**Kick-off: collaborative welding cell on a cart**

Small fabrication shops can't find enough welders for short runs. They need a robot arm with MIG torch and wrist camera, on a cart with its own table, which a welder teaches by hand and works beside. We plan 300 cells a year.

**Work**
- Reach 900 mm. Payload 4 kg at the tool flange, torch and holder included.
- The torch comes to the seam from any side, and everywhere on the table: at least 800 x 500 mm, 800 to 1,000 mm above the floor.
- Repeatability 0.1 mm. Tip speed at full reach at least 2 m/s.
- Welding at 350 A, 60% duty. No weld current may pass through arm or frame.
- A torch is swapped without teaching again.

**People**
- The arm stops on contact (ISO/TS 15066). Emergency stop is category 1.
- If power fails, the arm holds its load at full reach and sinks less than 25 mm at the tip.

**Site**
- 400 V three-phase, 32 A supply, 16 kW at most. Up to 40 °C.
- Arm and cabinet IP54.
- The cart passes a 1.0 m door and weighs under 300 kg.

**Given units**
- Power source: 494 x 340 x 625 mm high, 57 kg, M8 feet on 360 x 220.
- Wire feeder: 270 x 170 x 260 mm, 14 kg, M6 holes on 80 x 110.
- Electrical cabinet: 298 x 250 x 475 mm, 12 kg, M8 holes on 240 x 400 in its back.
- Air-cooled torch with a 25 mm shank that has a flat 10 mm from its axis.
- Tool flange to ISO 9409-1-50-4-M6.

**Cost**
- Aim for EUR 16,000 a cell to build, without the given units.

Processes and suppliers are open.

The designer's answer:

## What full reach asks of the shoulder

Free choice of position and full orientation takes six axes. The shoulder joint J2 has the worst load: the arm stretched level. My mass estimates are 8.3 kg for the upper arm with two drives, 3.7 kg for the forearm, 3.6 kg for the wrist and 0.9 kg for the end module. With the 4 kg payload at the torch's clamp, which the wrist can turn out to 1.11 m:

(8.3 x 0.21 + 3.7 x 0.66 + 3.6 x 0.88 + 0.9 x 0.98 + 4 x 1.11) x 9.81 = about 124 N m.

The links are 429 and 411.5 mm, and the wrist adds 106 mm. J6's centre thus lies up to 946 mm from the shoulder axis, so the elbow is still bent at 900.

The arm stands behind the table, 760 mm from its front edge. A front corner of a 900 x 600 table is √(450² + 760²) = 883 mm away, so the torch gets there only with the arm almost straight.

## Choices that fix the layout

| Question | Chosen | Alternative | Why it loses |
|---|---|---|---|
| Gear | Strain wave, 101:1 | Precision planetary | 3 arcmin of backlash is 0.8 mm at 900 mm |
| Joint sizes | Three large, three small | Six large | 1.28 kg more gear and motor in each wrist joint adds 33 N m: 157 in all, and the drive holds 130 |
| Contact sensing | Motor current | Torque sensor in each joint | Six more sensors work against the cost aim |
| Brake | Pin in a ratchet that can slip | Spring-applied disc | Its coil must lift the whole clamping force; here the solenoid only presses against two small springs |
| Cart | Frame bolted to a tray | One weldment | The 57 kg power source would have to be lifted in over the side sills |

## A joint with a hole through it

Each joint stacks reducer, frameless motor, brake, two encoders and drive board round a hollow shaft. Power and data run through steel tubes of 19 mm bore in the large joints and 13 mm in the small ones, so no arm wiring hangs outside to snag or burn.

- **Large joints:** the motor gives 15 A x 0.115 N m/A x 101 x 0.75 = 130 N m. The size 25 reducer bears 140 N m on average and 204 at peak.
- **Speed:** 180°/s needs 30 x 101 = 3,030 rpm, and the motor is wound for 3,200. At 900 mm that is 2.8 m/s.
- **Wrist:** 4 kg at 0.27 m from J4, with the wrist's own weight, asks about 13 N m. The size 17 reducer is rated at 24.
- **Position:** a 19-bit ring on the output resolves 0.011 mm at 900 mm, and sees what the gear winds up.

The bearings inside the reducers carry the links. At each large seam, 24 radial M4 screws hold the spigot; 204 N m of twist on its 52 mm radius is 163 N a screw, and where the torque bends the seam, the worst screw takes twice that. J3's torque bends the small seam at the forearm's root. It therefore has 24 M3 screws where other small seams have eight, and the worst one takes 2 x 204 / (24 x 0.0375) = 453 N instead of 1,360.

## Holding the arm without power

Springs lift a pin into an eight-toothed ratchet on the motor shaft. The ratchet is clamped between two linings and slips under a blow, so the pin never has to stop the rotor. In a large joint the linings hold at least 2 x 0.3 x 220 N x 16.6 mm x 101 = 221 N m, 1.8 times the load, and at most 332.

The two springs press with 1.5 N. The lever's 14:7 arms make that 3 N at the solenoid, which holds 6 N on 1.5 W.

The price is free travel: an eighth of a turn of the motor is 0.45° at the joint, or 7 mm at a reach of 900 mm. Four teeth would double it.

If the mains fails, a capacitor buffer in the control box, ahead of the safety relay, feeds drives and controller with up to 9 A for 2 s. The drives stop the arm within 0.5 s, hold it until the pins are up and then lower it gently onto them. Without the buffer it would fall onto them, and J2's linings would slip by a further 0.45° x 124 / (221 - 124) = 0.57°, or 13 mm at the tip 1.3 m out.

## Keeping 350 A where it belongs

The current returns through the bare steel table, which stands on seven acetal blocks 15 mm high. A phenolic clamp insulates the torch from its bracket. The leads are 95 mm² for 350 x √0.6 = 271 A. The torch shank's flat lies on the floor of the clamp's seat, so a new neck points the same way.

## Materials and processes at 300 cells a year

| Pieces | Material | Process | What it asks of the shape |
|---|---|---|---|
| Base, housings, arms, elbow | Aluminium A356 | Sand casting, then milling | Cast walls from 3.5 mm up; stock only on milled faces |
| Output and tool flanges | Aluminium 7075-T6 | Turning | Strong threads in short spigots |
| Bearing covers, end module | Aluminium 6061-T6 | Turning | Two chuckings |
| Motor shafts | Steel C45 | Turning | Flats milled last |
| Brake plates, lever, ratchet | Steels | Laser cutting, some bending | Flat blanks; precise holes reamed |
| Caps, pod, control stick | PC-ABS | Injection moulding | Draft and even walls |
| Bands, gaskets | NBR, silicone | Rubber moulding | Lips that strip from the mould |
| Frame, tray | Steel S235 | Sawn tube, laser-cut plate, welding | Rails drilled after welding |

Sand cores form the bent cable ways, which a straight steel core couldn't leave. Milling housings from solid would cut away most of the block. Sand casting therefore serves the cost aim, as do the two joint sizes and a brake most of whose parts are the same in all six joints.

Reducers, motors, bearings, encoder rings, camera, castors and the 48 V control box are bought.

## Sealing, heat and wires

Lip bands seal the six turning seams and plain bands the four fixed ones; with the thin rings beside them they also cover the screws. O-rings, cap gaskets and foam seals close most of the rest. The base's foot and the cap screws have no seal in the model yet; for IP54 they need one. In each large joint an aluminium bridge takes the transistors' heat from a soft pad to the housing, and thermistors let the drive cut its current back.

The bus is tied on both sides of each joint, so its plugs see no twist. The torch cable hangs free in a loop.

## A cart that goes together from below

1. Weld the tray, fit the castors under it, and set power source and control box on it from above.
2. Lower the frame over them and bolt it with six M8 screws. Their 14 mm holes take up welding error, and sleeves keep the sills from being crushed.
3. Hang the cabinet and feeder, then fit the table.
4. Build the joints on the bench, join them from the base outward, close each seam, and plug the wires.
5. Close the caps, then fit the torch.

For service, a cap gives access to the drive board, and the encoder board and brake come out after it. A shim under the solenoid sets the catch's clearance.

## Check against the brief

| Target | Verdict |
|---|---|
| 900 mm reach | Met: 946 mm to J6's centre |
| 4 kg payload | To be tested: J2 needs about 124 N m of its 130, and the masses are estimates. J4 has ample margin, 13 against 24 |
| Table | Size and height met: 900 x 600, at 900 mm. At the front corners the arm is almost straight, so the torch angles there are to be tested |
| Any torch angle | To be tested: the torch body can meet the wrist, so J6 gets narrower software limits |
| 0.1 mm repeatability | To be tested |
| 2 m/s | Met: 2.8 m/s |
| 350 A, 60% duty | The leads are sized for its 271 A r.m.s.; a heat run at 40 °C has to show the rest |
| No stray weld current | Met in layout: table and torch are both insulated |
| Torch swap | To be tested; the flat sets the neck's direction |
| Teaching by hand | To be tested: a button at the wrist frees the arm, and the drives must make up for the gears' friction |
| Contact stop | To be tested: friction in the gears blurs the motor current |
| Category 1 stop | Two channels; power is cut after 1 s: 0.5 s to stop the arm and 0.5 s to lower it onto its pins. To be tested |
| Sink under 25 mm | To be tested for a mains failure: J2, J3 and J4 can each sink by an eighth of a turn of their motors, together (1.3 + 0.87 + 0.46) m x 0.45° = 21 mm at the tip of an outstretched torch, where four teeth would allow 41. As the drives lower the arm gently, J2's linings bear 124 N m of their 221 and don't slip. Missed if the 48 V bus itself breaks, as the buffer can't help then: J3's linings also slip, by 0.45° x 56 / (221 - 56) = 0.15°, and J4's by 0.45° x 13 / (48 - 13) = 0.17°, so the tip sinks 21 + 13 + 2 + 1 = 37 mm, plus the catches' delay. At full speed the pin then has 1.4 ms between two teeth, in which 1.5 N lifts the catch's 11 g by only 0.14 mm. At that speed it skips teeth. So this stays open: each joint needs a buffer on its drive board, still to be sized and not in the model yet, that stops it and lowers it onto its pin. Tests before release must show that it then catches |
| 400 V, 32 A, 16 kW | Current met: 30 A on the fullest phase. √3 x 400 x 20 + 230 x 10 = 16.2 kVA; the power in kW is to be measured |
| 40 °C, IP54 | To be tested; IP54 only once the base's foot and the cap screws have their seals |
| 1.0 m door | Met with the arm folded in: about 950 mm, from the tube plugs on one side to the loop of the power source's cable on the other |
| Under 300 kg | Estimated at 250 kg; to be weighed |
| Given units | Met: holes on 360 x 220, 80 x 110 and 240 x 400, a 25 mm clamp seat with its floor 10 mm from the axis, and four M6 on a 50 mm circle at the flange |
| EUR 16,000 | Not costed: quotes for bought parts and castings have to be added up before release |

Weak spots that remain:

- The size 25 reducer is rated at only 87 N m at 2,000 rpm, so long work at full reach and load shortens its life. That life must be worked out for the shops' duty before release; if it is too short, J2 needs a larger reducer. A further 4 kg on top of the torch's 1.5 kg would overload J2 with the wrist stretched out: about 141 N m against 130.
- At J6 the bus takes 270° each way in 166 mm between its ties, which needs a life test.

design.py (build123d, millimetres) builds the pieces and their assembly, and ends with product, the parts list, where each made piece names the folder of its shop programs. Its other words: bodies: what moves as one, the first standing still; joins: how the copies of a body hold; joints: a tree, each at 0 in the pose drawn; holds_by: the pair that keeps a setting, or hand, or load; couples: gears, screws, belts and cables; followers: pushed along until they touch; springs: their two ends; cables: drawn only; order: each copy with the way it comes from, and how far; show: about six seconds of the product at work; yearly: how many are made in a year; spec: the ratings, loads, sizes and flows of such a product; drives: what moves each axis; tools: tool points with their payload; unit: two parts of one bought reducer or screw; harnesses: wires and cables with their ends, holds and runs, cut to length. Part 1 of 5:

FILE: design.py
"""Collaborative welding cell: a six-axis arm of 900 reach and 4 kg payload, with wrist camera and MIG torch, on a cart."""
import functools
import math
from collections import defaultdict, namedtuple
from types import SimpleNamespace

from build123d import *


# ---- Axes
SHOULDER_HEIGHT = 145.2
UPPER_ARM = 429
FOREARM = 411.5
ELBOW_OFFSET = 129.7
TOOL_FACE = -113.2  # along J6, from J5
POSE = (23, -20, 95.5, -5.5, 87, 78)
TRAVEL = (270, 180, 155, 180, 180, 270)
RATIO = 101  # the flexspline of 200 teeth is held, and the ring of 202 is the output

# ---- Collar: every link ends in one, and takes the next spigot with radial screws under a band
BAND_W = 7.5
BAND_T = 1.5
BAND_LAP = 1.5  # a band reaches this far past its collar's end
BAND_GRIP = 1
SEAL_WEB, SEAL_RIM, SEAL_ROOT, SEAL_T, SEAL_LEAN, SEAL_SQUEEZE = 0.8, 0.9, 0.9, 0.8, 0.6, 0.3  # the lip of a band at a turning seam
RING_SLIT, RING_T = 0.5, 0.7
LEDGE = 1  # the spigot's stop, above the collar's shoulder
SEAM_GAP = 2  # from a collar's end to the nose of the housing that turns on it
SLIP = 0.04  # play of pilots
SPIGOT_PLAY = 0.06  # the radial screws draw the collar down onto the spigot
GEAR_PLAY = 0.1  # of a reducer in its housing
PRESS = 0.05
LEAD = 0.5  # lead-in chamfers
DOWEL_D, DOWEL_L = 3, 8

# ---- Brake and encoders, alike in all joints; heights from the housing's deck
BULKHEAD_T, BULKHEAD_BORE = 3, 42
PLATE_T, POST_LUG, POST_HOLE, PLATE_BOSS = 4, 7.2, 3.2, 12
PIN_R, CATCH_D, CATCH_HEAD, CATCH_CLEAR, PIN_PRESS = 24, 4, 5, 0.5, 0.03
GUIDE_Y, GUIDE_D, GUIDE_HEAD, BUSH_D, BUSH_BORE, BUSH_L = 17, 4, 5.5, 6, 4.5, 6
GUIDE_PLAY = 0.2  # 0.17 once the bushes are pressed in, which takes up what the pitches of pins and bushes differ by
SLIDER_Z, SLIDER_T, SLIDER_IN, BRAKE_STROKE = 4.5, 2.5, 19.5, 2.2
RATCHET_Z, RATCHET_T, RATCHET_ROOT, RATCHET_TIP, RATCHET_TEETH, TOOTH_W, TOOTH_FILLET = 9.7, 1.2, 36, 51, 8, 3, 6
FRICTION_D, FRICTION_T, LINING_T, WAVE_BORE, WAVE_H, WAVE_TURNS, WAVES = 36, 0.6, 0.5, 30.4, 6, 6, 4
CIRCLIP_T, CIRCLIP_LUG, CIRCLIP_B, CIRCLIP_HOLE, CIRCLIP_WIDE, CIRCLIP_GAP, GROOVE_D, GROOVE_W = 1.5, 5, 3.5, 2, 4, 4.2, 28.6, 1.6  # DIN 471
CLUTCH_Z, CIRCLIP_Z = RATCHET_Z - LINING_T - 2 * FRICTION_T - WAVE_H, RATCHET_Z + RATCHET_T + LINING_T + FRICTION_T
SHAFT_NECK, SHAFT_END, SHAFT_FLATS, SHAFT_BORE = 32.5, 30, 28, 24
LEVER_T, LEVER_Z, LEVER_TAIL, TIP_X, TIP_Y, TIP_W = 1, 14, 12, -21, 24, 5
PIVOT_X, PIVOT_Z, PIVOT_D, EAR_W, EAR_GAP = -35, 10, 2, 6, 12.6
SOLENOID_R, SOLENOID_D, SOLENOID_L, SOLENOID_NOSE, SOLENOID_THREAD, PLUNGER_STROKE = 28, 13, 14, 3, (6, 0.5), 1.4
SHIM_RING_D, SHIM_RING_OUTER = 6, 12
SHIM_RING_T = 0.5  # chosen at assembly, so that the released catch clears the ratchet by 0.5
SPRING_D, SPRING_WIRE, SPRING_COILS, SPRING_FREE, SPRING_POCKET = 4, 0.25, 6, 9, 2.5  # the two press with 1.5 N, which is 3 N at the solenoid
SPRING_L = SLIDER_Z - PLATE_T + SPRING_POCKET
RING_D, RING_H, RING_GAP, RING_HUB = 38, 5, 1.5, 3
GUARD_SEAT, GUARD_LIP, GUARD_WALL, GUARD_BEAD, GUARD_CATCH, GUARD_GROOVE = 2, 1.5, 1, 0.3, 1.2, 0.8
BOARD_T, STANDOFF_BRAKE, STANDOFF_MID, YOKE_T = 1.6, 14, 10, 2
YOKE_Z = PLATE_T + STANDOFF_BRAKE
ENCODER_Z = YOKE_Z + YOKE_T
DRIVE_Z = ENCODER_Z + BOARD_T + STANDOFF_MID
OUTPUT_RING_Z = ENCODER_Z + BOARD_T + RING_GAP
BEARING_W, PILOT_H, COVER_LIP, SHAFT_GRIP = 7, 6, 1.5, 13
RETAINER_W, RETAINER_T, RETAINER_GROOVE, RETAINER_DEPTH, RETAINER_EDGE, RETAINER_GAP = 2.3, 0.8, 0.9, 0.5, 1.5, 5  # the rear bearing's ring; the motor shaft has 0.1 of end play
BRIDGE_X, BRIDGE_W, BRIDGE_IN, BRIDGE_LEG, BRIDGE_OUT, BRIDGE_T, BRIDGE_FILLET = -6.5, 20, 22.5, 41, 51, 5, 5.2  # heat bridge of a large joint, toward -y
BRIDGE_SCREWS, BRIDGE_GRIP, BRIDGE_CLEAR, BRIDGE_STEP = 10, 24, 1.5, 1.5
FET_H, PAD_T, PAD_SQUEEZE = 1, 1.5, 0.35
BRIDGE_H = DRIVE_Z - FET_H - PAD_T + PAD_SQUEEZE
CAP_SEAT_T, CAP_DISH, NOTCH_W, GASKET_LIP = 2.5, 1, 7.5, 1.2
GASKET_SQUEEZE, LIP_SQUEEZE = 0.7, 0.25  # seals and bands have their free size, and stand into what squeezes them


def joint_size(**sizes):
    """A joint module: z runs along its axis toward the cap, +x out of its side port, from where the two axes cross."""
    j = SimpleNamespace(**sizes)
    j.collar = j.ring_w + BAND_W - BAND_LAP
    j.collar_d = j.seam - 2 * BAND_T
    j.band_bore = j.collar_d - BAND_GRIP
    j.dowel_r = (j.bore + j.throat) / 4
    j.face = j.collar - j.out  # the reducer's output face
    j.nose = j.face + SEAM_GAP
    j.gear_z = j.face + j.m + 1  # under the heads of the reducer's screws
    j.stack_z = j.seat + 1 + j.winding
    j.deck = j.stack_z + j.stack + j.winding + 1 + BULKHEAD_T
    j.front_bearing = j.face + PILOT_H - BEARING_W
    j.rear_bearing = j.seat - COVER_LIP - BEARING_W
    j.retainer = j.rear_bearing - RETAINER_GROOVE
    j.register = j.seals[1] - 3  # the reducer centres the bearing cover here
    j.cap_seat = j.deck + DRIVE_Z + BOARD_T + j.cap_post
    return j


LARGE = joint_size(
    name="large", d=122, seam=116, crown=720, top=76, out=79, port=67, wall=3.5, blend=(63.5, 61.5), cap_r=9, dish=86, ring_w=7,
    rim=(2, 39, 64.5), cap_edge=(20, 45, 66.5), posts=(45, 135, 225, 315), post_r=50.5,
    bore=104, throat=88, throat_floor=42, screws=24, m=4, radial_screw=12, long_screw=35, out_screw=16,
    gear_d=110, gear_pcd=102, output_d=88, output_pcd=77, pilot=64, cam_w=10, seat=-33, cover_t=4, cord=1.5, seals=(67, 90),
    bearing=(30, 42), wave=(41.6, 35, 2), shaft_bore=24, tube=(22, 19),
    stator_d=85, stack=23, winding=5.5, gap_d=63, rotor_bore=51, stack_rim=2.2, leads=(36.5, -22), lead_hole=14,
    deck_d=108.5, board_d=106, board_bore=30, notch=(38, 40), brake_at=180, cap_post=25,
    sockets={"port": (10, 29, -18), "tube": (-24, -18, 55), "motor": (21, -27.5, 14), "brake": (-41, -10, 0), "in": (-24, 33, 0), "out": (-22, 23, 0),
             "winding": (28, -12, 0)},  # x, y, way out
    link_at=155, tube_tie=150, camera_tie=(26, -4),
    power_pins=3, motor_amps=15, rated=130, peak=204, speed=180)
SMALL = joint_size(
    name="small", d=90, seam=86, crown=540, top=58.5, out=56.5, port=49.5, wall=3.5, blend=(44, 45), cap_r=6, dish=60, ring_w=4,
    rim=(-0.5, 28, 47.5), cap_edge=(12.5, 32.5, 49), posts=(60, 180, 300), post_r=35.5,
    bore=75, throat=62, throat_floor=25, screws=8, m=3, radial_screw=10, long_screw=30, out_screw=12,
    gear_d=80, gear_pcd=74, output_d=62, output_pcd=54, pilot=44, cam_w=7, seat=-21, cover_t=3, cord=1, seals=(47, 64),
    bearing=(20, 32), wave=(31.6, 26.4, 1.6), shaft_bore=16.5, tube=(15, 13),
    stator_d=60, stack=10, winding=4.5, gap_d=43, rotor_bore=33, stack_rim=1.8, leads=(30.5, -22), lead_hole=12,
    deck_d=78.2, board_d=77, board_bore=24, notch=(26, 34), brake_at=120, cap_post=12,
    sockets={"port": (9, 19.5, -15), "tube": (-19, -9, 68), "motor": (11, -21, 5), "brake": (1, 32, 0), "in": (17, 7, 90), "out": (-27, 0, 90)},  # x, y, way out
    link_at=152, tube_tie=125, camera_tie=(19, -5),
    power_pins=2, motor_amps=3.5, rated=24, peak=54, speed=225)
SIZES = (LARGE,) * 3 + (SMALL,) * 3
GEAR_SCREWS = 12  # on each of a reducer's two bolt circles
LINK_NOTCH, LINK_BACK, TIE_IN, TIE_BRIDGE = 3.5, 10, 8, 3.5
BUS_AMPS = 9  # the control box's fuse, which every lead of the 48 V bus bears

# ---- Pins of the sockets; those of the IO board with their radius and angle
LINK_PINS = ["+5V", "GND", "SCK", "MISO", "MOSI", "CS_MOTOR", "CS_OUTPUT", "HEAT"]
BRAKE_PINS = ["+12V", "BRAKE"]
WINDING_PINS = ["WINDING", "GND"]
DATA_PINS = ["TX+", "TX-", "RX+", "RX-"]
STICK_PINS = ["+5V", "LINE_A", "LINE_B", "GND"]
IO_SOCKETS = {"free": (17, 65, ["FREE", "GND"]), "digital": (19, -90, ["TOOL_24V", "DI0", "DI1", "DI2", "DO0", "DO1", "DO2", "GND"]), "analogue": (20, -137, ["TOOL_24V", "AI", "GND"]),
              "buttons": (17, -26, ["VISION", "POINT", "GRIPPER", "GND", "GND", "GND"]),
              "pod": (17, 23, ["+5V", "GND", "+24V", "LAMP", None])}  # the empty fifth way keys the pod's supply against the four-way data plugs
IO_DATA = (13, 120)
TOOL_PORTS, TOOL_AMPS = ("digital", "analogue"), 1.5  # at 24 V, from either tool socket or both together

# ---- Base, arms and elbow
BASE_D, BASE_RIM, BASE_WAIST = 180, 8, 143
BASE_H = SHOULDER_HEIGHT - LARGE.out
BASE_PCD, BASE_SEAT, BASE_POCKET, BASE_SPOT = 145, 14, 24, 20
BASE_DOWELS = (54, 234)
GLAND_Y, GLAND_Z, GLAND_BOSS, GLAND_SPOT = 87, 26, 36, 30
UPPER_WAIST, UPPER_WALL = 91, 4
FORE_WAIST, FORE_WALL = 68, 3.5
FORE_ROOT = joint_size(**{**vars(SMALL), "screws": 24})  # the small seam at the elbow bears most of J3's torque
BEND_PORT, BEND_WALL = 67.5, 4
UPPER_L = UPPER_ARM - 2 * LARGE.port  # from shoulder to shoulder of the two collars
FORE_L = FOREARM - BEND_PORT - SMALL.port

# ---- End module and camera pod, along J6 from J5; the pod lies toward +x
END_BORE, LIGHT_Z, LIGHT_W, LIGHT_BORE, LIGHT_SQUEEZE = 66, -100, 4.5, 80, 0.6
FLANGE_STEP, FLANGE_SCREW_R, IO_Z, IO_D, IO_SCREW_R, TIE_POST = -107, 37, -98.5, 65, 29.3, 30
REGISTER_D, TOOL_PCD, TOOL_RECESS, TOOL_DOWEL = 63, 50, 31.5, 6  # ISO 9409-1-50-4-M6
FREE_BUTTON, TOOL_SOCKETS, SPOT_R = (62, -76), ((-90, -71), (-135, -71)), 42.2
POD_FLAT, POD_FLAT_END, POD_HOLE_Z, POD_WALL, POD_MID, LENS_X = 40, -94.3, -76, 3, 72, 75
POD_SEAM, POD_RIM, POD_FACE, POD_FLOOR = -100.3, -101, -166, -157
POD_TOP = ((POD_SEAM, 45.5, 104.5, 76), (-97.5, 45.55, 104.4, 75.9), (-94, 45.6, 104.3, 75.7), (-88, 45.75, 104, 75.3), (-82, 45.9, 103.55, 74.8), (-76, 46.15, 102.8, 74), (-71, 46.5, 101.85, 72.9),
           (-66, 47.1, 100.4, 71.2), (-62, 47.9, 98.7, 68.9), (-59, 49, 97, 66.2), (-56, 50.9, 94.6, 62), (-54, 53, 92.5, 57.6), (-52.3, 55.6, 90.2, 52),
           (-51, 58.5, 88, 45.6), (-50.1, 61.3, 86, 39), (-49.5, 64, 84, 32))  # z, x from, x to, width
POD_BOTTOM = ((POD_RIM, *POD_TOP[0][1:]), (-133, 46.4, 103.3, 73.4), (POD_FACE, 48, 101, 68))
POD_NECK, POD_NECK_Z, POD_STRAP = 40, -60, 21
SADDLE_GAP, SADDLE_SEAL_T, SADDLE_SEAL_W, POD_SEAL_T = 1, 2, 4.5, 1
POD_FLUTES, POD_BOSSES = ((57, 28), (57, -28)), ((90, 14), (90, -14))
POD_BRACKET_Z, POD_BRACKET_T, POD_TAB, POD_TAB_TOP, POD_SCREW_Y, POD_SCREW_Z = -95, 3, 31, -66.5, 10.5, (-84, -71)
LAMP_OUTLINE = ((50.5, 21.5), (63.5, 21.5), (63.5, 31), (79, 31), (87, 28.8), (93, 23.6), (97, 14), (98.2, 4))
LAMP_SCREWS, CAMERA_SCREWS, LENS_D = ((56, 15), (56, -15), (86, 19), (86, -19)), ((LENS_X, 13), (LENS_X, -13)), 18
DIFFUSER_T, LAMP_SPACER, LAMP_SOCKET_X, FOAM_T = 2, 4, 55.5, 6
POD_WINDOW, POD_WINDOW_D = (80.5, -24.5), 6

# ---- Torch and its holder
TORCH_SIDE, TORCH_TILT, CLAMP_X, CLAMP_Z = 145, 8, 93, -187
ADAPTER_D, ADAPTER_T, ADAPTER_END, ADAPTER_FLAT = 38, 5, -157, 16
HEEL_T, HEEL_HOLES = 4, (20, 20)
BRACKET_W, BRACKET_T, BRACKET_TOP, BRACKET_SCREWS = 25, 12, -126, (-134, -149)
CLAMP_W, CLAMP_H, CLAMP_BACK, CLAMP_FRONT, CLAMP_GAP, CLAMP_SCREWS, CLAMP_STUDS, CLAMP_DOWELS = 46, 25, 30, 20, 1, 35, 12, 17
SHANK_D, SHANK_FLAT, NECK_D, NECK_BEND, NECK_ANGLE, NOZZLE_END, WIRE_END, BOOT_L, FERRULE_L = 25, 10, 19, -116, 22, 140, 175, 66, 28

# ---- Cart
CASTOR_H, CASTOR_D, CASTOR_TRAIL, CASTOR_HOLES = 128, 100, 38, (80, 60)
CASTORS = [(x, y) for y in (97, 803) for x in (-330, 330)]
CART_W, CART_D, TRAY_W, TRAY_T = 900, 900, 870, 5
SILL, RAIL_W, RAIL_H, LEG, TUBE_WALL, TUBE_R = 50, 40, 25, 40, 2.5, 3
TABLE_Z, TABLE_T, TABLE_D, TABLE_GRID, WORK_AT, CLIP_X = 900, 10, 600, 100, (150, 550), 245
LUG_W, LUG_T, LUG_HOLE, LUG_BARREL, LUG_L = 28, 5, 10.5, 18.5, 65  # DIN 46235, 95 mm2
WASHERS = {6: (6.4, 12, 1.6), 8: (8.4, 24, 2), 10: (10.5, 30, 2.5), "heavy": (8.4, 23, 4), "conical": (10.5, 23, 2.5)}  # ISO 7089, ISO 7093, DIN 6340 and, pressed flat, DIN 6796
CLIP_D, CLIP_W, CLIP_T, CLIP_LINER, CLIP_BEND, CLIP_SCREW, CLIP_END, CLIP_RUN, CLIP_ARC = 15, 15, 1, 1.8, 1.5, 16, 23.5, 7, 292
BLOCK, BLOCK_H, BLOCK_SCREW = 40, 15, 12
RIVET_NUT_L, SLEEVE_D, SLEEVE_WALL = 10.4, 13.5, 2.3
FRAME_Z = TABLE_Z - TABLE_T - BLOCK_H
RAIL_Z = FRAME_Z - RAIL_H
TRAY_Z = CASTOR_H + TRAY_T
SILL_Z = TRAY_Z + SILL
SIDE_X, SPINE_X, CROSS_Y, RUNG_Z = (CART_W - RAIL_W) / 2, 80, 650, 508
LADDER_T, LADDER_W, FOOT_D, FOOT_BOLTS, GUSSET_H = 6, 430, 105, (-200, 0, 200), 35
FOOT_HOLE = 14  # under large washers, it takes up 3 each way of the welded frame's tolerance
SEAM_L, SEAM_W, SEAM_DEPTH, SEAM_XS = 70, 2.5, 0.8, (-165, -55, 55, 165)
LEG_L = RAIL_Z - SILL_Z - 2 * LADDER_T
FRONT_BLOCKS, SIDE_BLOCKS = (-SIDE_X, 0, SIDE_X), (300, 535)
BLOCKS = [(x, RAIL_W / 2) for x in FRONT_BLOCKS] + [(x, y) for y in SIDE_BLOCKS for x in (-SIDE_X, SIDE_X)]
ROBOT_Y, ROBOT_PLATE = 760, (184, 220, 10)
DECK_X, DECK_Y, DECK, DECK_HOLES = 246, 760, (304, 240, 3), (220, 220)
POST_AT, POST_L = (-420, 710), 300
HANDLE_X, HANDLE_L, HANDLE_OUT, HANDLE_D, HANDLE_R, HANDLE_FOOT, HANDLE_FOOT_T = 358, 160, 36, 10, 15, 16, 3
CABINET_AT, CABINET, CABINET_HOLES, HANGER_T = (-281, -20, 320), (298, 250, 475), (240, 400), 4
HANGER_Y, EARTH_AT = CABINET_AT[1] + CABINET[1] + HANGER_T, (-200, 815)
WELD_STUD_M, WELD_STUD_PITCH, WELD_STUD_L, WELD_STUD_FLANGE, WELD_STUD_H = 6, 1, 25, 7.5, 1  # ISO 13918 PT
EARTH_LUG_W, EARTH_LUG_T, EARTH_LUG_NECK, EARTH_LUG_BARREL, EARTH_LUG_L, EARTH_NUT_H = 11, 1.5, 9, 5.5, 18, 5.2
SPRING_WASHER_OD, SPRING_WASHER_S, SPRING_WASHER_B = 11.8, 1.6, 2.5  # DIN 127 B
STAY_W, STAY_TOE, STAY_H = 130, 45, CABINET_AT[2] + (CABINET[2] - CABINET_HOLES[1]) / 2 - TRAY_Z
WELDER_AT, WELDER, WELDER_FEET, WELDER_CLEAR = (-98, 110), (494, 340, 535), (360, 220), 90
CONTROL_AT, CONTROL, CONTROL_FEET = (-20, 650), (420, 260, 330), (360, 200)
FEEDER_AT, FEEDER, FEEDER_HOLES, OUTLET_X, OUTLET_D, PLUG_TOP = (-256, 765), (270, 170, 260), (80, 110), -338, 42, 950
TROUGH_X, TROUGH_L, TROUGH_Y, TROUGH_W, TROUGH_Z, TROUGH_LIP, TROUGH_T = -46, 487, 45, 60, 733, 46, 3
STRIP_SCREWS = (100, 400)
STICK_AT, STICK_L, STICK_W, STICK_SEAM, STICK_H, STICK_WALL = (164, 34), 150, 50, 8, 22, 2
STOP_X, STICK_KEYS, STICK_BOSSES = -49, [(x, y) for x in (-8, 14, 36) for y in (-6, 11)], ((-24, 14), (-24, -14), (56, 10), (56, -10))
SPEED_LAMPS, STATUS_LAMPS, STICK_LAMP_D = [(14 + 5.5 * (k - 4.5), -17) for k in range(10)], [(x, 17.5) for x in (-15, 5, 23)], 2.4
STICK_SOCKET_X = -22
STICK_BOARD_Z, STICK_CORD, CORD_GRIP, KEY_D, KEYPAD_FEET = 13, 5.5, 0.4, 12, [(x, y) for x in (-15.5, 43.5) for y in (-13, 13)]

# ---- Standard screws: pitch, head diameter and key of ISO 4762
METRIC = {2.5: (0.45, 4.5, 2), 3: (0.5, 5.5, 2.5), 4: (0.7, 7, 3), 5: (0.8, 8.5, 4), 6: (1, 10, 5), 8: (1.25, 13, 6), 10: (1.5, 16, 8)}
CLEAR = {2.5: 2.9, 3: 3.4, 4: 4.5, 5: 5.5, 6: 6.6, 8: 9, 10: 11}
SINK = {3: 6.8, 4: 9.1}  # for ISO 10642, whose heads are 2.24 d across
UP = (Align.CENTER, Align.CENTER, Align.MIN)
DOWN = (Align.CENTER, Align.CENTER, Align.MAX)
CORNER = (Align.MIN, Align.MIN, Align.MIN)
FLIP = Rot(180, 0, 0)
TO_X = Rot(0, 90, 0)
TO_FRONT = Rot(90, 0, 0)
TO_REAR = Rot(-90, 0, 0)

# A hole: it enters at place and runs against that place's z
Drilling = namedtuple("Drilling", "place d depth tap thread pitch sink reamed flat", defaults=(0, 0, 0, 0, False, False))


def tapped(place, m, thread, pitch=0):
    step = pitch or METRIC[m][0]
    return Drilling(place, round(m - step + 0.001, 2 if m < 3 else 1), thread + 3 * step, m, thread, pitch)


def dowel_hole(place, d=DOWEL_D, depth=DOWEL_L / 2 + 1.5):
    return Drilling(place, d, depth, reamed=True)


def around(r, angles, z=0):
    return [Rot(0, 0, a) * Pos(r, 0, z) for a in angles]


def spaced(count, start=0):
    return [(k + start) * 360 / count for k in range(count)]


def corners(dx, dy):
    return [Pos(x * dx / 2, y * dy / 2) for y in (-1, 1) for x in (-1, 1)]


def half_section(*points):
    """The half section of a round piece through (diameter, z); a third entry marks the middle of an arc."""
    spots = [(-p[0] / 2, p[1]) for p in (*points, points[0])]
    with BuildSketch(Plane.XZ) as section:
        with BuildLine():
            for k, p in enumerate(points):
                if len(p) == 3:
                    ThreePointArc(*spots[k - 1:k + 2])
                elif len(points[(k + 1) % len(points)]) == 2:
                    Line(*spots[k:k + 2])
        make_face()
    return section.sketch


def turned(*points):
    with BuildPart() as piece:
        revolve(half_section(*points), Axis.Z)
    return piece.part


def sleeve(outer, inner, z0, z1):
    return turned((inner, z0), (outer, z0), (outer, z1), (inner, z1))


def cutters(holes):
    """The solids that a list of holes takes away."""
    solids = []
    for h in holes:
        core = h.d - 0.2 * h.reamed
        wide, length = (h.tap, h.thread) if h.tap else (h.d, h.depth - 0.6)
        mouth = [(h.sink, 0.5), (h.sink, 0), (wide, (wide - h.sink) / 2)] if h.sink else [(wide, 0.5)]
        step = [(wide, -length), (core, -length)] if wide > core else []
        solids.append(h.place * turned((0, 0.5), *mouth, *step, (core, -h.depth), (0, -h.depth - (0 if h.flat else 0.3 * core))))
    return solids


def drafted_slot(width, length, z0, z1, draft=1.5):
    """A slot that is round about the z axis and runs out along +x; it widens from z0 to z1."""
    with BuildPart() as slot:
        for z in (z0, z1):
            with BuildSketch(Plane.XY.offset(z)):
                with Locations((length / 2, 0)):
                    SlotCenterToCenter(length, width + 2 * abs(z - z0) * math.tan(math.radians(draft)))
        loft(ruled=True)
    return slot.part


def bent_strip(points, t, r, plane):
    """The section of a sheet whose middle line runs through points, bent to the inside radius r."""
    with BuildSketch(plane) as section:
        with BuildLine():
            path = FilletPolyline(*points, radius=r + t / 2)
        trace(path.edges(), line_width=t)
    return section.sketch


# ======== Joint modules: shells

def barrel_d(j, z, inset=0):
    return j.d - 2 * (inset + j.crown - math.sqrt(j.crown ** 2 - z ** 2))


def barrel(j, z0, z1, inset=0):
    middle = (z0 + z1) / 2
    return turned((0, z0), (barrel_d(j, z0, inset), z0), (barrel_d(j, middle, inset), middle, "arc"), (barrel_d(j, z1, inset), z1), (0, z1))


def over(j, heights, lift=0):
    """All that lies above a slanted seam, which has these heights at the far side, the axis and the port."""
    r, far = j.d / 2 + 1, 2 * j.d
    back, middle, front = (h + lift for h in heights)
    with BuildPart() as room:
        with BuildSketch(Plane.XZ):
            with BuildLine():
                ThreePointArc((-r, back), (0, middle), (r, front))
                Polyline((r, front), (far, front), (far, far), (-far, far), (-far, back), (-r, back))
            make_face()
        extrude(amount=far, both=True)
    return room.part


def housing_skin(j, z0, z1):
    """The barrel, and the neck that flows out of it to the port's shoulder."""
    count, rows = 48, [[] for _ in range(5)]
    low, high = j.blend
    for k in range(count):
        c, s = math.cos(2 * math.pi * k / count), math.sin(2 * math.pi * k / count)
        turn, z = math.radians(82) * s, -c * (low + high) / 2 - c * c * (low - high) / 2
        normal = Vector(math.cos(turn), math.sin(turn), z / j.crown)
        root = Vector(normal.X, normal.Y) * (barrel_d(j, z) / 2) + Vector(0, 0, z)
        mouth = Vector(j.port, s * j.seam / 2, -c * j.seam / 2)
        knee = mouth - Vector((mouth - root).dot(normal) / normal.X, 0, 0)
        for u, row in zip((0, 0.25, 0.5, 0.75, 1), rows):
            row.append(root * (1 - u) ** 2 + knee * 2 * u * (1 - u) + mouth * u * u)
    neck = Shell.make_loft([Wire([Edge.make_spline(row, periodic=True, parameters=list(range(count + 1)))]) for row in rows]).face()
    root, mouth = sorted((e for e in neck.edges() if e.is_closed), key=lambda e: (e @ 0.25).X)
    *ends, side = barrel(j, z0, z1).faces().sort_by(SortBy.AREA)
    return Solid(Shell([side.make_holes([Wire([root])]), *ends, neck, Face(Wire([mouth]))]))


def port_of(j):
    return Pos(j.port, 0, 0) * TO_X


def collar_profile(j, z=0):
    """From the shoulder over the collar to its throat."""
    top = z + j.collar
    return [(j.collar_d, z), (j.collar_d, top - 0.3), (j.collar_d - 0.6, top), (j.bore + 2 * LEAD, top), (j.bore, top - LEAD), (j.bore, z + LEDGE), (j.throat, z + LEDGE)]


def collar(j):
    return turned((j.throat, -1), (j.collar_d, -1), *collar_profile(j)[1:])


def radial_places(j, d):
    """Half way along the spigot, 1.5 screw diameters from its end and from the collar's"""
    return [p * TO_X for p in around(d / 2, spaced(j.screws, 0.5), (LEDGE + j.collar) / 2)]


def collar_holes(j, at):
    through = (j.collar_d - j.bore) / 2 + 1
    return [Drilling(at * p, CLEAR[j.m], through, sink=SINK[j.m]) for p in radial_places(j, j.collar_d)] + [dowel_hole(at * Pos(j.dowel_r, 0, LEDGE))]


def spigot_holes(j, at, thread):
    return [tapped(at * p, j.m, thread) for p in radial_places(j, j.bore)] + [dowel_hole(at * Pos(j.dowel_r, 0, LEDGE) * FLIP, DOWEL_D + 0.03)]


def housing_top(j, lift=0):
    """What the cap and the works under it take out of the barrel."""
    with BuildPart() as room:
        add(over(j, j.rim, lift))
        add(barrel(j, j.deck - 0.5, j.top + 20, j.wall))
    return room.part


def housing_throat(j, x1):
    """The cable way from the port, past the motor's wall, to the room under the cap."""
    wall = j.stator_d + 7
    with BuildPart() as throat:
        with Locations(Pos(j.throat_floor, 0, 0) * TO_X):
            Cylinder(j.throat / 2, x1 - j.throat_floor, align=UP)
        add(turned((0, j.nose - 5), (j.gear_d + 7, j.nose - 5), (j.gear_d + 7, j.seat + 3), (j.gear_pcd + 7, j.seat + 14), (wall, j.seat + 18), (wall, j.deck + 3),
                   (0, j.deck + 3)), mode=Mode.SUBTRACT)
    return throat.part


def housing_bores(j):
    """Diameter and floor of the bores for reducer, stator, end winding and shaft."""
    return [(j.gear_d + GEAR_PLAY, j.seat), (j.stator_d + 0.05, j.stack_z + j.stack), (j.stator_d - 2, j.deck - BULKHEAD_T), (BULKHEAD_BORE, j.deck)]


def lead_hole(j):
    """The way out for the motor's leads with their plug"""
    return Drilling(around(j.leads[0], [j.leads[1]], j.deck)[0], j.lead_hole, j.deck - j.stack_z - j.stack - 0.5, flat=True)


def housing_holes(j):
    return ([tapped(p * FLIP, j.m, 9.5) for p in around(j.gear_pcd / 2, spaced(GEAR_SCREWS, 0.5), j.seat)]
            + [tapped(p, 3, 7) for p in around(j.post_r, j.posts, j.deck)] + [tapped(Pos(0, 0, j.deck) * BRIDGE * p, 3, 7) for p in BRIDGE_SCREW_PLACES if j is LARGE]
            + collar_holes(j, port_of(j)))


def make_housing(j):
    (gear, seat), (stator, stack), (winding, bulkhead), (shaft, floor) = housing_bores(j)
    with BuildPart() as housing:
        add(housing_skin(j, j.nose, j.top))
        add(housing_top(j), mode=Mode.SUBTRACT)
        with Locations((0, 0, j.deck)):  # deck for brake and standoffs
            Cylinder(j.deck_d / 2, 12, align=DOWN)
        add(housing_throat(j, j.port + 5), mode=Mode.SUBTRACT)
        add(port_of(j) * collar(j))
        revolve(half_section((0, j.nose - LEAD), (gear + 4 * LEAD, j.nose - LEAD), (gear, j.nose + LEAD), (gear, seat), (stator, seat), (stator, stack), (winding, stack),
                             (winding, bulkhead), (shaft, bulkhead), (shaft, floor + 1), (0, floor + 1)), Axis.Z, mode=Mode.SUBTRACT)
        add(cutters([lead_hole(j), *housing_holes(j)]), mode=Mode.SUBTRACT)
    return housing.part


def cap_body(j, inset):
    """The cap's outside, or with inset the room in it: a crowned lid with a dished middle and a notch at each screw."""
    top, wall = j.top - inset, CAP_SEAT_T if inset else 0
    notch = drafted_slot(NOTCH_W + 2 * wall, 15, j.cap_seat + CAP_SEAT_T - wall, j.top + 1)
    with BuildPart() as body:
        add(barrel(j, 5, top, inset))
        fillet(body.faces().sort_by(Axis.Z)[-1].edges(), j.cap_r - inset)
        revolve(half_section((0, top - CAP_DISH), (j.dish - inset - 6, top - CAP_DISH), (j.dish - inset + 3, top + 0.5), (0, top + 0.5)), Axis.Z, mode=Mode.SUBTRACT)
        add([p * notch for p in around(j.post_r, j.posts)], mode=Mode.SUBTRACT)
    return body.part


def cap_holes(j):
    return [p * sleeve(CLEAR[3], 0, -0.5, CAP_SEAT_T) for p in around(j.post_r, j.posts, j.cap_seat)]


def make_cap(j):
    with BuildPart() as cap:
        add(cap_body(j, 0))
        add(over(j, j.cap_edge), mode=Mode.INTERSECT)
        add(cap_body(j, j.wall), mode=Mode.SUBTRACT)
        add(cap_holes(j), mode=Mode.SUBTRACT)
    return cap.part


def gasket_body(j):
    with BuildPart() as lip:  # it stands inside the cap
        add(barrel(j, -8, j.top + 1, j.wall - LIP_SQUEEZE))
        add(over(j, j.cap_edge, 2), mode=Mode.SUBTRACT)
    with BuildPart() as body:
        add(barrel(j, -5, j.top))
        add(over(j, j.cap_edge, GASKET_SQUEEZE), mode=Mode.SUBTRACT)
        add(lip.part)
    return body.part


def make_cap_gasket(j):
    with BuildPart() as gasket:
        add(gasket_body(j))
        add(over(j, j.rim), mode=Mode.INTERSECT)
        add(barrel(j, -10, j.top + 2, j.wall + GASKET_LIP), mode=Mode.SUBTRACT)
    return gasket.part


def seam_ring_profile(j):
    return [(j.collar_d + 0.1, 0), (j.seam, 0), (j.seam, j.ring_w), (j.seam - 2 * RING_T, j.ring_w), (j.seam - 2 * RING_T, RING_T), (j.collar_d + 0.1, RING_T)]


def make_seam_ring(j):
    """Thin and slit, it is sprung open and passed over the joint once the screws are in. Its rib lies on the collar."""
    with BuildPart() as ring:
        revolve(half_section(*seam_ring_profile(j)), Axis.Z)
        Box(j.seam, RING_SLIT, j.ring_w, align=(Align.MIN, Align.CENTER, Align.MIN), mode=Mode.SUBTRACT)
    return ring.part


def make_band(j):
    with BuildPart() as band:
        Cylinder(j.seam / 2, BAND_W, align=UP)
        Hole(j.band_bore / 2)  # under size, so that it grips the collar
    return band.part


def lip_band_profile(j):
    """As moulded. Stretched onto the collar, the lip's edge has the collar's diameter, and so lies well inside the face that it runs on."""
    end = BAND_W - BAND_LAP
    floor, top, rim, root = end + SEAL_WEB, end + SEAM_GAP + SEAL_SQUEEZE, j.seam - 2 * SEAL_RIM, j.band_bore - 2 * SEAL_LEAN
    return [(j.band_bore, 0), (j.seam, 0), (j.seam, BAND_W), (rim, BAND_W), (rim, floor), (root + SEAL_ROOT, floor), (j.band_bore + SEAL_T, top), (j.band_bore - SEAL_T, top),
            (root - SEAL_ROOT, floor), (root - SEAL_ROOT, end), (j.band_bore, end)]


def make_lip_band(j):
    """At a turning seam it hooks over the collar's end. Its lip runs on the milled nose of the next housing, as a V-ring does; the rim shields it and keeps its grease."""
    with BuildPart() as band:
        revolve(half_section(*lip_band_profile(j)), Axis.Z)
    return band.part


# ======== Joint modules: drive train

def output_flange_profile(j):
    z, d, top, hole, seat = LEDGE - j.out, j.bore - SPIGOT_PLAY, j.face + PILOT_H, j.tube[0] + 1, j.bearing[1]
    pilot, floor = j.pilot - SLIP, j.front_bearing - j.wave[2]
    return [(hole + 2, z), (d - 2 * LEAD, z), (d, z + LEAD), (d, j.face), (pilot, j.face), (pilot, top - LEAD), (pilot - 2 * LEAD, top),
            (seat + 2 * LEAD, top), (seat, top - LEAD), (seat, floor), (hole, floor), (hole, z + 1), (hole + 2, z + 1)]


def output_flange_holes(j):
    heads = [p * FLIP for p in around(j.output_pcd / 2, spaced(GEAR_SCREWS), LEDGE - j.out)]
    return ([Drilling(p, CLEAR[j.m], j.collar) for p in heads] + [Drilling(p, 2 * j.m, j.m, flat=True) for p in heads]
            + spigot_holes(j, Pos(0, 0, -j.out), j.radial_screw - 3))


def make_output_flange(j):
    with BuildPart() as flange:
        revolve(half_section(*output_flange_profile(j)), Axis.Z)
        for hole in cutters(output_flange_holes(j)):
            add(hole, mode=Mode.SUBTRACT)
    return flange.part


def cable_tube_profile(j):
    (d, bore), z, floor, step = j.tube, LEDGE - j.out, j.front_bearing - j.wave[2], j.deck + OUTPUT_RING_Z
    seat, end = d + 1 + PRESS, step + RING_H + GUARD_SEAT
    return [(bore + 1.6, z), (d + 2.6, z), (d + 2.6, z + 1), (seat, z + 1), (seat, floor - 1), (d, floor), (d, step), (d - 0.5, step), (d - 0.5, end),
            (bore + 0.8, end), (bore, end - 0.4), (bore, z + 0.8)]


def guard_groove(j):
    """The diameter of its floor, and the height of the wall that the wire guard's bead catches under."""
    return j.tube[0] - 0.5 - 2 * GUARD_BEAD, j.deck + OUTPUT_RING_Z + RING_H + GUARD_CATCH


def make_cable_tube(j):
    """It turns with the output, keeps the wires off the motor shaft and carries the output encoder's ring."""
    with BuildPart() as tube:
        revolve(half_section(*cable_tube_profile(j)), Axis.Z)
        floor, z = guard_groove(j)
        add(sleeve(j.tube[0], floor, z - GUARD_GROOVE, z), mode=Mode.SUBTRACT)
    return tube.part


def wire_guard_profile(j):
    seat, bore, top, catch = j.tube[0] - 0.5 + SLIP, j.tube[1], GUARD_SEAT + GUARD_LIP, GUARD_CATCH - 0.05
    outer, bead = j.tube[0] - 0.5 + 2 * GUARD_WALL, guard_groove(j)[0]
    return [(seat + 0.4, 0), (outer, 0), (outer, top), (bore + 2 * GUARD_LIP, top), (bore + 0.6 * GUARD_LIP, top - 0.3 * GUARD_LIP, "arc"), (bore, GUARD_SEAT), (seat, GUARD_SEAT),
            (seat, catch), (bead, catch), (bead, catch - 0.2)]


def make_wire_guard(j):
    """The wires leave the turning tube over its round lip. Its bead snaps into the tube's groove, and at 90 C still catches by 0.23."""
    with BuildPart() as guard:
        revolve(half_section(*wire_guard_profile(j)), Axis.Z)
    return guard.part


def bearing_cover_profile(j):
    seat, front, lip, pilot, d = j.bearing[1], j.seat - j.cover_t, j.seat - COVER_LIP, j.register - SLIP, j.gear_d - 0.2
    mouth = j.retainer - RETAINER_EDGE
    return [(seat + 0.6, mouth), (seat + 8, mouth), (seat + 8, front - 1), (pilot - 0.6, front - 1), (pilot, front - 0.7), (pilot, front),
            (d, front), (d, j.seat - LEAD), (d - 2 * LEAD, j.seat), (seat - 3, j.seat), (seat - 3, lip), (seat, lip), (seat, mouth + 0.3)]


def bearing_cover_holes(j):
    return [Drilling(p, CLEAR[j.m], j.cover_t + 1) for p in around(j.gear_pcd / 2, spaced(GEAR_SCREWS, 0.5), j.seat)]


def make_bearing_cover(j):
    with BuildPart() as cover:
        revolve(half_section(*bearing_cover_profile(j)), Axis.Z)
        add(sleeve(j.bearing[1] + 2 * RETAINER_DEPTH, 0, j.retainer, j.rear_bearing), mode=Mode.SUBTRACT)
        add(cutters(bearing_cover_holes(j)), mode=Mode.SUBTRACT)
    return cover.part


def make_bearing_retainer(j):
    """With the cover's lip it locates the rear bearing both ways against the wave generator's thrust."""
    with BuildPart() as ring:
        Cylinder(j.bearing[1] / 2 + RETAINER_DEPTH, RETAINER_T, align=UP)
        Hole(j.bearing[1] / 2 + RETAINER_DEPTH - RETAINER_W)
        Box(j.bearing[1], RETAINER_GAP, RETAINER_T, align=(Align.MIN, Align.CENTER, Align.MIN), mode=Mode.SUBTRACT)
    return ring.part


def motor_shaft_profile(j):
    z, nose, bore, seat = j.seat - COVER_LIP, j.bearing[0] + 3.5, j.bearing[0] - 0.5, j.rotor_bore - SLIP
    z0, z1, step, end = j.stack_z - 2, j.stack_z + j.stack + 2, j.deck + CLUTCH_Z, j.deck + ENCODER_Z - RING_GAP
    return [(bore + 2 * LEAD, z), (nose, z), (nose, z0 - 2), (j.rotor_bore + 3, z0 - 2), (j.rotor_bore + 3, z0), (seat, z0), (seat, z1), (SHAFT_NECK, z1 + 0.5),
            (SHAFT_NECK, step), (SHAFT_END - SLIP, step), (SHAFT_END - SLIP, end - LEAD), (SHAFT_END - SLIP - 2 * LEAD, end),
            (SHAFT_BORE, end), (SHAFT_BORE, j.seat + SHAFT_GRIP + 1), (bore, j.seat + SHAFT_GRIP + 1), (bore, z + LEAD)]


def make_motor_shaft(j):
    with BuildPart() as shaft:
        revolve(half_section(*motor_shaft_profile(j)), Axis.Z)
        add(Pos(0, 0, j.deck + CIRCLIP_Z + CIRCLIP_T) * sleeve(SHAFT_END + 1, GROOVE_D, -GROOVE_W, 0), mode=Mode.SUBTRACT)
        with Locations(around(SHAFT_FLATS / 2 + 5, (90, 270), j.deck + CLUTCH_Z)):  # flats that drive the friction rings
            Box(10, SHAFT_END, 20, align=UP, mode=Mode.SUBTRACT)
    return shaft.part


def seal_groove(j, bore, z0, z1):
    return sleeve(bore + 2.4 * j.cord, bore - 0.4 * j.cord, z0, z1)


def make_reducer_flexspline(j):
    """The hat-shaped flexspline, with the outer ring of the crossed roller bearing."""
    back, mouth, race = j.seat - j.cover_t, j.face + PILOT_H + 1, j.gear_z + 8
    gap = j.output_d + 0.2
    with BuildPart() as ring:
        revolve(half_section((gap, j.gear_z), (j.gear_d, j.gear_z), (j.gear_d, back), (j.register, back), (j.register, back - 1.5), (j.pilot - 1.6, back - 1.5),
                             (j.pilot - 1.6, mouth), (j.pilot - 0.4, mouth), (j.pilot - 0.4, back - 2), (gap, back - 2), (gap, race + 3), (gap + 5, race), (gap, race - 3)), Axis.Z)
        add(seal_groove(j, j.seals[1], back - 0.8 * j.cord, back + 1), mode=Mode.SUBTRACT)
        with Locations(around(j.gear_pcd / 2, spaced(GEAR_SCREWS, 0.5))):
            Hole(CLEAR[j.m] / 2)
    return ring.part


def make_reducer_circular_spline(j):
    """The circular spline, with the inner ring of the crossed roller bearing: the output."""
    back, race = j.seat - j.cover_t - 3, j.gear_z + 8
    with BuildPart() as ring:
        revolve(half_section((j.pilot, j.face), (j.output_d, j.face), (j.output_d, race - 3), (j.output_d + 5, race), (j.output_d, race + 3), (j.output_d, back),
                             (j.pilot + 8, back), (j.pilot, back - 5)), Axis.Z)
        add(seal_groove(j, j.seals[0], j.face - 1, j.face + 0.8 * j.cord), mode=Mode.SUBTRACT)
        with Locations(around(j.output_pcd / 2, spaced(GEAR_SCREWS), j.face)):
            Cylinder(j.m / 2, 2.5 * j.m, align=UP, mode=Mode.SUBTRACT)
    return ring.part


def make_wave_generator(j):
    d, z, cam, end = j.bearing[0], j.face + PILOT_H, j.pilot - 1.8, j.seat + SHAFT_GRIP
    tail = d - 0.5 + PRESS
    with BuildPart() as shaft:
        revolve(half_section((j.shaft_bore, j.front_bearing), (d, j.front_bearing), (d, z), (d + 3, z), (d + 3, z + 1), (cam, z + 1), (cam, z + 1 + j.cam_w),
                             (d + 3, z + 1 + j.cam_w), (d + 3, j.rear_bearing), (d, j.rear_bearing), (d, j.seat - COVER_LIP - 0.2), (tail, j.seat - COVER_LIP - 0.2),
                             (tail, end), (j.shaft_bore, end)), Axis.Z)
    return shaft.part


def make_bearing_ring(j, outer):
    bore, d = j.bearing
    race = bore + 3.8
    with BuildPart() as ring:
        Cylinder((d if outer else race) / 2, BEARING_W, align=UP)
        Hole((race + 0.2 if outer else bore) / 2)
        chamfer(ring.edges().filter_by(GeomType.CIRCLE), 0.3)
        play = 0.02 * outer
        add(sleeve(race + 1.6 + 10 * play, race - 1, 2.5 - play, BEARING_W - 2.5 + play), mode=Mode.SUBTRACT if outer else Mode.ADD)  # the row of balls
        if outer:  # the seals lie below the faces
            with Locations((0, 0, 0), (0, 0, BEARING_W)):
                Cylinder(d / 2 - 1.8, 0.8, mode=Mode.SUBTRACT)
    return ring.part


def make_wave_washer(outer, bore, height):
    with BuildPart() as washer:
        Cylinder(outer / 2, height, align=UP)
        Hole(bore / 2)
    return washer.part


def make_o_ring(bore, cord):
    with BuildPart() as ring:
        Torus((bore + cord) / 2, cord / 2)
    return ring.part


def make_stator(j):
    outer, inner = j.stator_d - 2 * j.stack_rim, j.gap_d + 2.6
    with BuildPart() as stator:
        revolve(half_section((inner, -j.winding), (outer, -j.winding), (outer, 0), (j.stator_d, 0), (j.stator_d, j.stack), (outer, j.stack), (outer, j.stack + j.winding),
                             (inner, j.stack + j.winding), (inner, j.stack), (j.gap_d, j.stack), (j.gap_d, 0), (inner, 0)), Axis.Z)
        for z in (-j.winding, j.stack + j.winding):  # between the 18 coils
            with Locations(around((outer + inner) / 4, spaced(18, 0.5), z)):
                Box(12, 1, 1.5 * j.winding, mode=Mode.SUBTRACT)
    return stator.part


def make_rotor(j):
    r = j.gap_d / 2 - 0.6
    with BuildPart() as rotor:
        Cylinder(r, j.stack + 4)
        Hole(j.rotor_bore / 2)
        with PolarLocations(r, 20):  # between the magnets
            Box(5, 0.5, j.stack + 4, mode=Mode.SUBTRACT)
    return rotor.part


RING_SCREW = Rot(0, 0, 205) * Pos(0, 0, 3.4) * TO_X


def make_encoder_ring(bore):
    """Its magnetised face is at z = 0."""
    with BuildPart() as ring:
        Cylinder(RING_D / 2, 2, align=UP)
        Cylinder(bore / 2 + RING_HUB, RING_H, align=UP)
        Hole(bore / 2)
        with Locations(RING_SCREW):
            Cylinder(1, RING_D / 2, align=UP, mode=Mode.SUBTRACT)
    return ring.part


# ======== Brake: springs lift a pin into a ratchet, and a solenoid presses it out through a forked lever
# The ratchet can slip on the motor's shaft, so the pin has only the light ratchet to stop at a blow
# Two linings at a radius of 16.6, friction 0.3 to 0.45, under 220 N hold 221 to 332 N m at a large joint; under 48 N, 48 to 72 N m at the wrist

def make_ratchet():
    with BuildPart() as ratchet:
        with BuildSketch() as outline:
            Circle(RATCHET_ROOT / 2)
            with PolarLocations(RATCHET_TIP / 2, RATCHET_TEETH, start_angle=180 / RATCHET_TEETH):  # a gap stands over the pin
                Rectangle(10, TOOTH_W, align=(Align.MAX, Align.CENTER))
            fillet(outline.vertices().sort_by_distance((0, 0))[:2 * RATCHET_TEETH], TOOTH_FILLET)
            Circle(SHAFT_END / 2 + 0.05, mode=Mode.SUBTRACT)
        extrude(amount=RATCHET_T)
    return ratchet.part


def make_friction_ring():
    """The shaft's flats drive it; one carries the lining on each side of the ratchet, and one lies under the wave spring."""
    with BuildPart() as ring:
        Cylinder(FRICTION_D / 2, FRICTION_T, align=UP)
        with BuildSketch():
            Circle(SHAFT_END / 2 + 0.05)
            Rectangle(2 * SHAFT_END, SHAFT_FLATS + 0.15, mode=Mode.INTERSECT)
        extrude(amount=FRICTION_T, mode=Mode.SUBTRACT)
    return ring.part


def make_wave_spring(strip):
    """Crest to crest at its working height."""
    pitch, r = WAVE_H / WAVE_TURNS, (FRICTION_D + WAVE_BORE) / 4
    rise, crest, tip = pitch - strip, r * math.sin(math.radians(20 / WAVES)), r * math.sin(math.radians(150 / WAVES))
    with BuildPart() as gap:
        with BuildSketch(Plane.YZ):
            Polygon((-tip, 0), (-crest, -rise), (crest, -rise), (tip, 0), (crest, rise), (-crest, rise), align=None)
        extrude(amount=FRICTION_D)
    with BuildPart() as spring:
        add(sleeve(FRICTION_D, WAVE_BORE, 0, WAVE_H))
        for turn in range(WAVE_TURNS + 1):
            add([p * gap.part for p in around(0, spaced(WAVES, turn / 2), turn * pitch)], mode=Mode.SUBTRACT)
    return spring.part


def make_brake_lining():
    with BuildPart() as lining:
        Cylinder(FRICTION_D / 2, LINING_T, align=UP)
        Hole(WAVE_BORE / 2)
    return lining.part

def make_circlip():
    inner, across = GROOVE_D / 2, (CIRCLIP_GAP + CIRCLIP_WIDE) / 2
    down = math.sqrt((inner + CIRCLIP_LUG - CIRCLIP_HOLE) ** 2 - across ** 2)
    with BuildPart() as ring:
        with BuildSketch() as flat:
            with Locations((0, 0.2 * CIRCLIP_B)):
                Circle(inner + 0.8 * CIRCLIP_B)
            with Locations((-across, -0.6 * inner), (across, -0.6 * inner)):
                Rectangle(CIRCLIP_WIDE, inner + CIRCLIP_LUG, align=(Align.CENTER, Align.MAX))
            Circle(inner + CIRCLIP_LUG, mode=Mode.INTERSECT)
            Circle(inner, mode=Mode.SUBTRACT)
            Rectangle(CIRCLIP_GAP, inner + 2 * CIRCLIP_LUG, align=(Align.CENTER, Align.MAX), mode=Mode.SUBTRACT)
            fillet(flat.vertices(), 0.15 * CIRCLIP_B)
            with Locations((-across, -down), (across, -down)):
                Circle(CIRCLIP_HOLE / 2, mode=Mode.SUBTRACT)
        extrude(amount=CIRCLIP_T)
    return ring.part


GUIDE_PLACES = [Pos(-PIN_R, y) for y in (-GUIDE_Y, GUIDE_Y)]
SPRING_PLACES = [Pos(TIP_X, y) for y in (-TIP_Y, TIP_Y)]


def brake_posts(j):
    """The two standoffs beside the brake, in the brake's own frame."""
    half = 180 / len(j.posts)
    return around(j.post_r, (180 - half, 180 + half))


def mirrored(*half):
    return [(x, -y) for x, y in half] + list(reversed(half))


def post_arms(j, root):
    """From (x, y) on each side out to the standoff."""
    with BuildSketch() as arms:
        for post in brake_posts(j):
            start = Vector(root[0], math.copysign(root[1], post.position.Y))
            SlotCenterPoint((start + post.position) / 2, post.position, POST_LUG)
    return arms.sketch


def brake_plate_holes(j):
    top = Pos(0, 0, PLATE_T)
    return ([dowel_hole(top * p, GUIDE_D, PLATE_T + 1.5) for p in GUIDE_PLACES] + [Drilling(top * p, SPRING_D + 0.2, SPRING_POCKET) for p in SPRING_PLACES]
            + [Drilling(top * p, POST_HOLE, PLATE_T + 1) for p in brake_posts(j)])


def make_brake_plate(j):
    """It carries the guide pins and the springs, and two standoffs clamp it to the deck."""
    back, front = -PIN_R - PLATE_BOSS / 2, TIP_X + SPRING_D + 0.5
    with BuildPart() as plate:
        with BuildSketch():
            Polygon(*mirrored((back, TIP_Y - 1), (TIP_X - 3, TIP_Y + 5), (front, TIP_Y + 5)), align=None)
            add(post_arms(j, (back + POST_LUG / 2, GUIDE_Y)))
            Circle(BULKHEAD_BORE / 2, mode=Mode.SUBTRACT)
        extrude(amount=PLATE_T)
        add(cutters(brake_plate_holes(j)), mode=Mode.SUBTRACT)
    return plate.part


def sliding_plate_holes():
    top = Pos(0, 0, SLIDER_T)
    return [dowel_hole(top * Pos(-PIN_R, 0), CATCH_D, SLIDER_T + 1.5)] + [dowel_hole(top * p, BUSH_D, SLIDER_T + 1.5) for p in GUIDE_PLACES]


def make_sliding_plate():
    back = -PIN_R - BUSH_D / 2 - 2
    with BuildPart() as plate:
        with BuildSketch() as outline:
            Polygon(*mirrored((back, GUIDE_Y + 3), (TIP_X - 2.5, TIP_Y + 3), (TIP_X + 2.5, TIP_Y + 3)), align=None)
            fillet(outline.vertices(), 2)
            Circle(SLIDER_IN, mode=Mode.SUBTRACT)
        extrude(amount=SLIDER_T)
        add(cutters(sliding_plate_holes()), mode=Mode.SUBTRACT)
    return plate.part


GUIDE_L, CATCH_L = SLIDER_Z + BUSH_L + BRAKE_STROKE, RATCHET_Z - SLIDER_Z - CATCH_CLEAR
GUIDE_PIN = [(0, 0), (GUIDE_D - 0.3, 0), (GUIDE_D + PIN_PRESS, 0.3), (GUIDE_D + PIN_PRESS, PLATE_T), (BUSH_BORE - GUIDE_PLAY, PLATE_T), (BUSH_BORE - GUIDE_PLAY, GUIDE_L),
             (GUIDE_HEAD, GUIDE_L), (GUIDE_HEAD, GUIDE_L + 1), (0, GUIDE_L + 1)]
CATCH_PIN = [(0, 0), (CATCH_D - 0.2, 0), (CATCH_D + PIN_PRESS, 0.2), (CATCH_D + PIN_PRESS, SLIDER_T), (CATCH_HEAD, SLIDER_T), (CATCH_HEAD, CATCH_L), (0, CATCH_L)]
GUIDE_BUSH = [(BUSH_BORE, 0), (BUSH_D - 0.3, 0), (BUSH_D + PIN_PRESS, 0.3), (BUSH_D + PIN_PRESS, BUSH_L), (BUSH_BORE, BUSH_L)]


def make_guide_pin():
    with BuildPart() as pin:
        revolve(half_section(*GUIDE_PIN), Axis.Z)
    return pin.part


def make_catch_pin():
    with BuildPart() as pin:
        revolve(half_section(*CATCH_PIN), Axis.Z)
    return pin.part


def make_guide_bush():
    with BuildPart() as bush:
        revolve(half_section(*GUIDE_BUSH), Axis.Z)
    return bush.part


def ears(gap, t, drop):
    """The middle line of two ears that are bent down to the pivot."""
    return [(s * (gap + t) / 2, z) for s, z in ((-1, drop - EAR_W / 2), (-1, t / 2), (1, t / 2), (1, drop - EAR_W / 2))]


YOKE_EARS, LEVER_EARS = ears(EAR_GAP, YOKE_T, PIVOT_Z - YOKE_Z), ears(LEVER_TAIL - 2 * LEVER_T, LEVER_T, PIVOT_Z - LEVER_Z)
LEVER_TIP = [(TIP_X - 6, LEVER_T / 2), (TIP_X, LEVER_T / 2), (TIP_X, SLIDER_Z + SLIDER_T - LEVER_Z)]
SOLENOID_SEAT = tapped(Pos(-SOLENOID_R, 0, YOKE_T), SOLENOID_THREAD[0], YOKE_T + 1.5, SOLENOID_THREAD[1])


def yoke_outline(j):
    back = PIVOT_X + EAR_W / 2 + 1
    with BuildSketch() as outline:
        Polygon(*mirrored((back, GUIDE_Y + 3), (back + POST_LUG, GUIDE_Y + 3)), align=None)
        add(post_arms(j, (back + POST_LUG / 2, GUIDE_Y + 3)))
        with Locations((-SOLENOID_R, 0)):
            Circle(SHIM_RING_OUTER / 2)
        with Locations((back, 0)):  # relief beside the ears
            Rectangle(EAR_W, 2 * EAR_GAP, align=(Align.MAX, Align.CENTER), mode=Mode.SUBTRACT)
            Rectangle(EAR_W + 1, EAR_GAP - 2 * YOKE_T - 0.5, align=(Align.MAX, Align.CENTER))
        with Locations(brake_posts(j)):
            Circle(POST_HOLE / 2, mode=Mode.SUBTRACT)
    return outline.sketch


def make_solenoid_yoke(j):
    """It carries solenoid and lever on two standoffs, so that neither their force nor their heat goes into a board."""
    with BuildPart() as yoke:
        extrude(yoke_outline(j), YOKE_T)
        extrude(bent_strip(YOKE_EARS, YOKE_T, YOKE_T, Plane.YZ.offset(PIVOT_X)), EAR_W / 2, both=True)
        with Locations(Pos(PIVOT_X, 0, PIVOT_Z - YOKE_Z) * TO_FRONT):
            Hole(PIVOT_D / 2)
        add(cutters([SOLENOID_SEAT]), mode=Mode.SUBTRACT)
    return yoke.part


def lever_outline():
    back, front, half = PIVOT_X + EAR_W / 2 + 1.5, TIP_X - 2.5, TIP_Y + TIP_W / 2
    with BuildSketch() as outline:
        Polygon(*mirrored((back, half - TIP_W), (LEVER_TIP[0][0], half), (front, half)), align=None)
        with Locations((back, 0)):
            Rectangle(EAR_W + 1.5, LEVER_TAIL - 4 * LEVER_T - 1, align=(Align.MAX, Align.CENTER))
    return outline.sketch


def make_brake_lever():
    with BuildPart() as lever:
        extrude(lever_outline(), LEVER_T)
        extrude(bent_strip(LEVER_EARS, LEVER_T, LEVER_T, Plane.YZ.offset(PIVOT_X)), EAR_W / 2, both=True)
        for side in (-1, 1):
            extrude(bent_strip(LEVER_TIP, LEVER_T, LEVER_T, Plane.XZ.offset(side * TIP_Y)), TIP_W / 2, both=True)
        with Locations(Pos(PIVOT_X, 0, PIVOT_Z - LEVER_Z) * TO_FRONT):
            Hole(PIVOT_D / 2 + 0.05)
    return lever.part


def make_brake_spring():
    with BuildPart() as spring:
        Cylinder(SPRING_D / 2, SPRING_L, align=UP)
        Hole(SPRING_D / 2 - SPRING_WIRE)
    return spring.part


def make_solenoid():
    with BuildPart() as case:
        revolve(half_section((2.6, -SOLENOID_NOSE), (6, -SOLENOID_NOSE), (6, 0), (SOLENOID_D, 0), (SOLENOID_D, SOLENOID_L), (0, SOLENOID_L), (0, 11.5 + PLUNGER_STROKE),
                             (6.1, 11.5 + PLUNGER_STROKE), (6.1, 3), (2.6, 3)), Axis.Z)
    return case.part


def make_shim_ring_ring():
    with BuildPart() as ring:
        with BuildSketch():
            Circle(SHIM_RING_OUTER / 2)
            Circle(SHIM_RING_D / 2 + 0.03, mode=Mode.SUBTRACT)  # the hole runs a little over the shaft
        extrude(amount=SHIM_RING_T)
    return ring.part


def make_solenoid_plunger():
    tip = LEVER_Z + LEVER_T - ENCODER_Z - SHIM_RING_T
    with BuildPart() as plunger:
        revolve(half_section((0, tip), (1, tip), (2.5, tip + 0.6), (2.5, 3), (6, 3), (6, 11.5), (0, 11.5)), Axis.Z)
    return plunger.part


def power_pins(j):
    return ["+48V"] * j.power_pins + ["GND"] * j.power_pins


def link_socket(j):
    mouth = around(j.board_d / 2 - LINK_BACK, [j.link_at])[0].position
    return mouth.X, mouth.Y, j.link_at


def board_outline(j, bore):
    with BuildSketch() as outline:
        Circle(j.board_d / 2)
        with Locations((j.notch[0], 0)):  # the wires come up here from the port
            RectangleRounded(40, j.notch[1], 3, align=(Align.MIN, Align.CENTER), mode=Mode.SUBTRACT)
        with Locations(around(j.board_d / 2, [j.link_at])):  # the link between the two boards passes here
            RectangleRounded(2 * LINK_NOTCH, 11, 1, mode=Mode.SUBTRACT)
        Circle(bore / 2, mode=Mode.SUBTRACT)
        with Locations(around(SOLENOID_R, [j.brake_at])):
            Circle(SOLENOID_D / 2 + 0.5, mode=Mode.SUBTRACT)
        with Locations(around(j.post_r, j.posts)):
            with Locations((5, 0)):
                SlotCenterToCenter(10, 3.2, mode=Mode.SUBTRACT)
    return outline.sketch
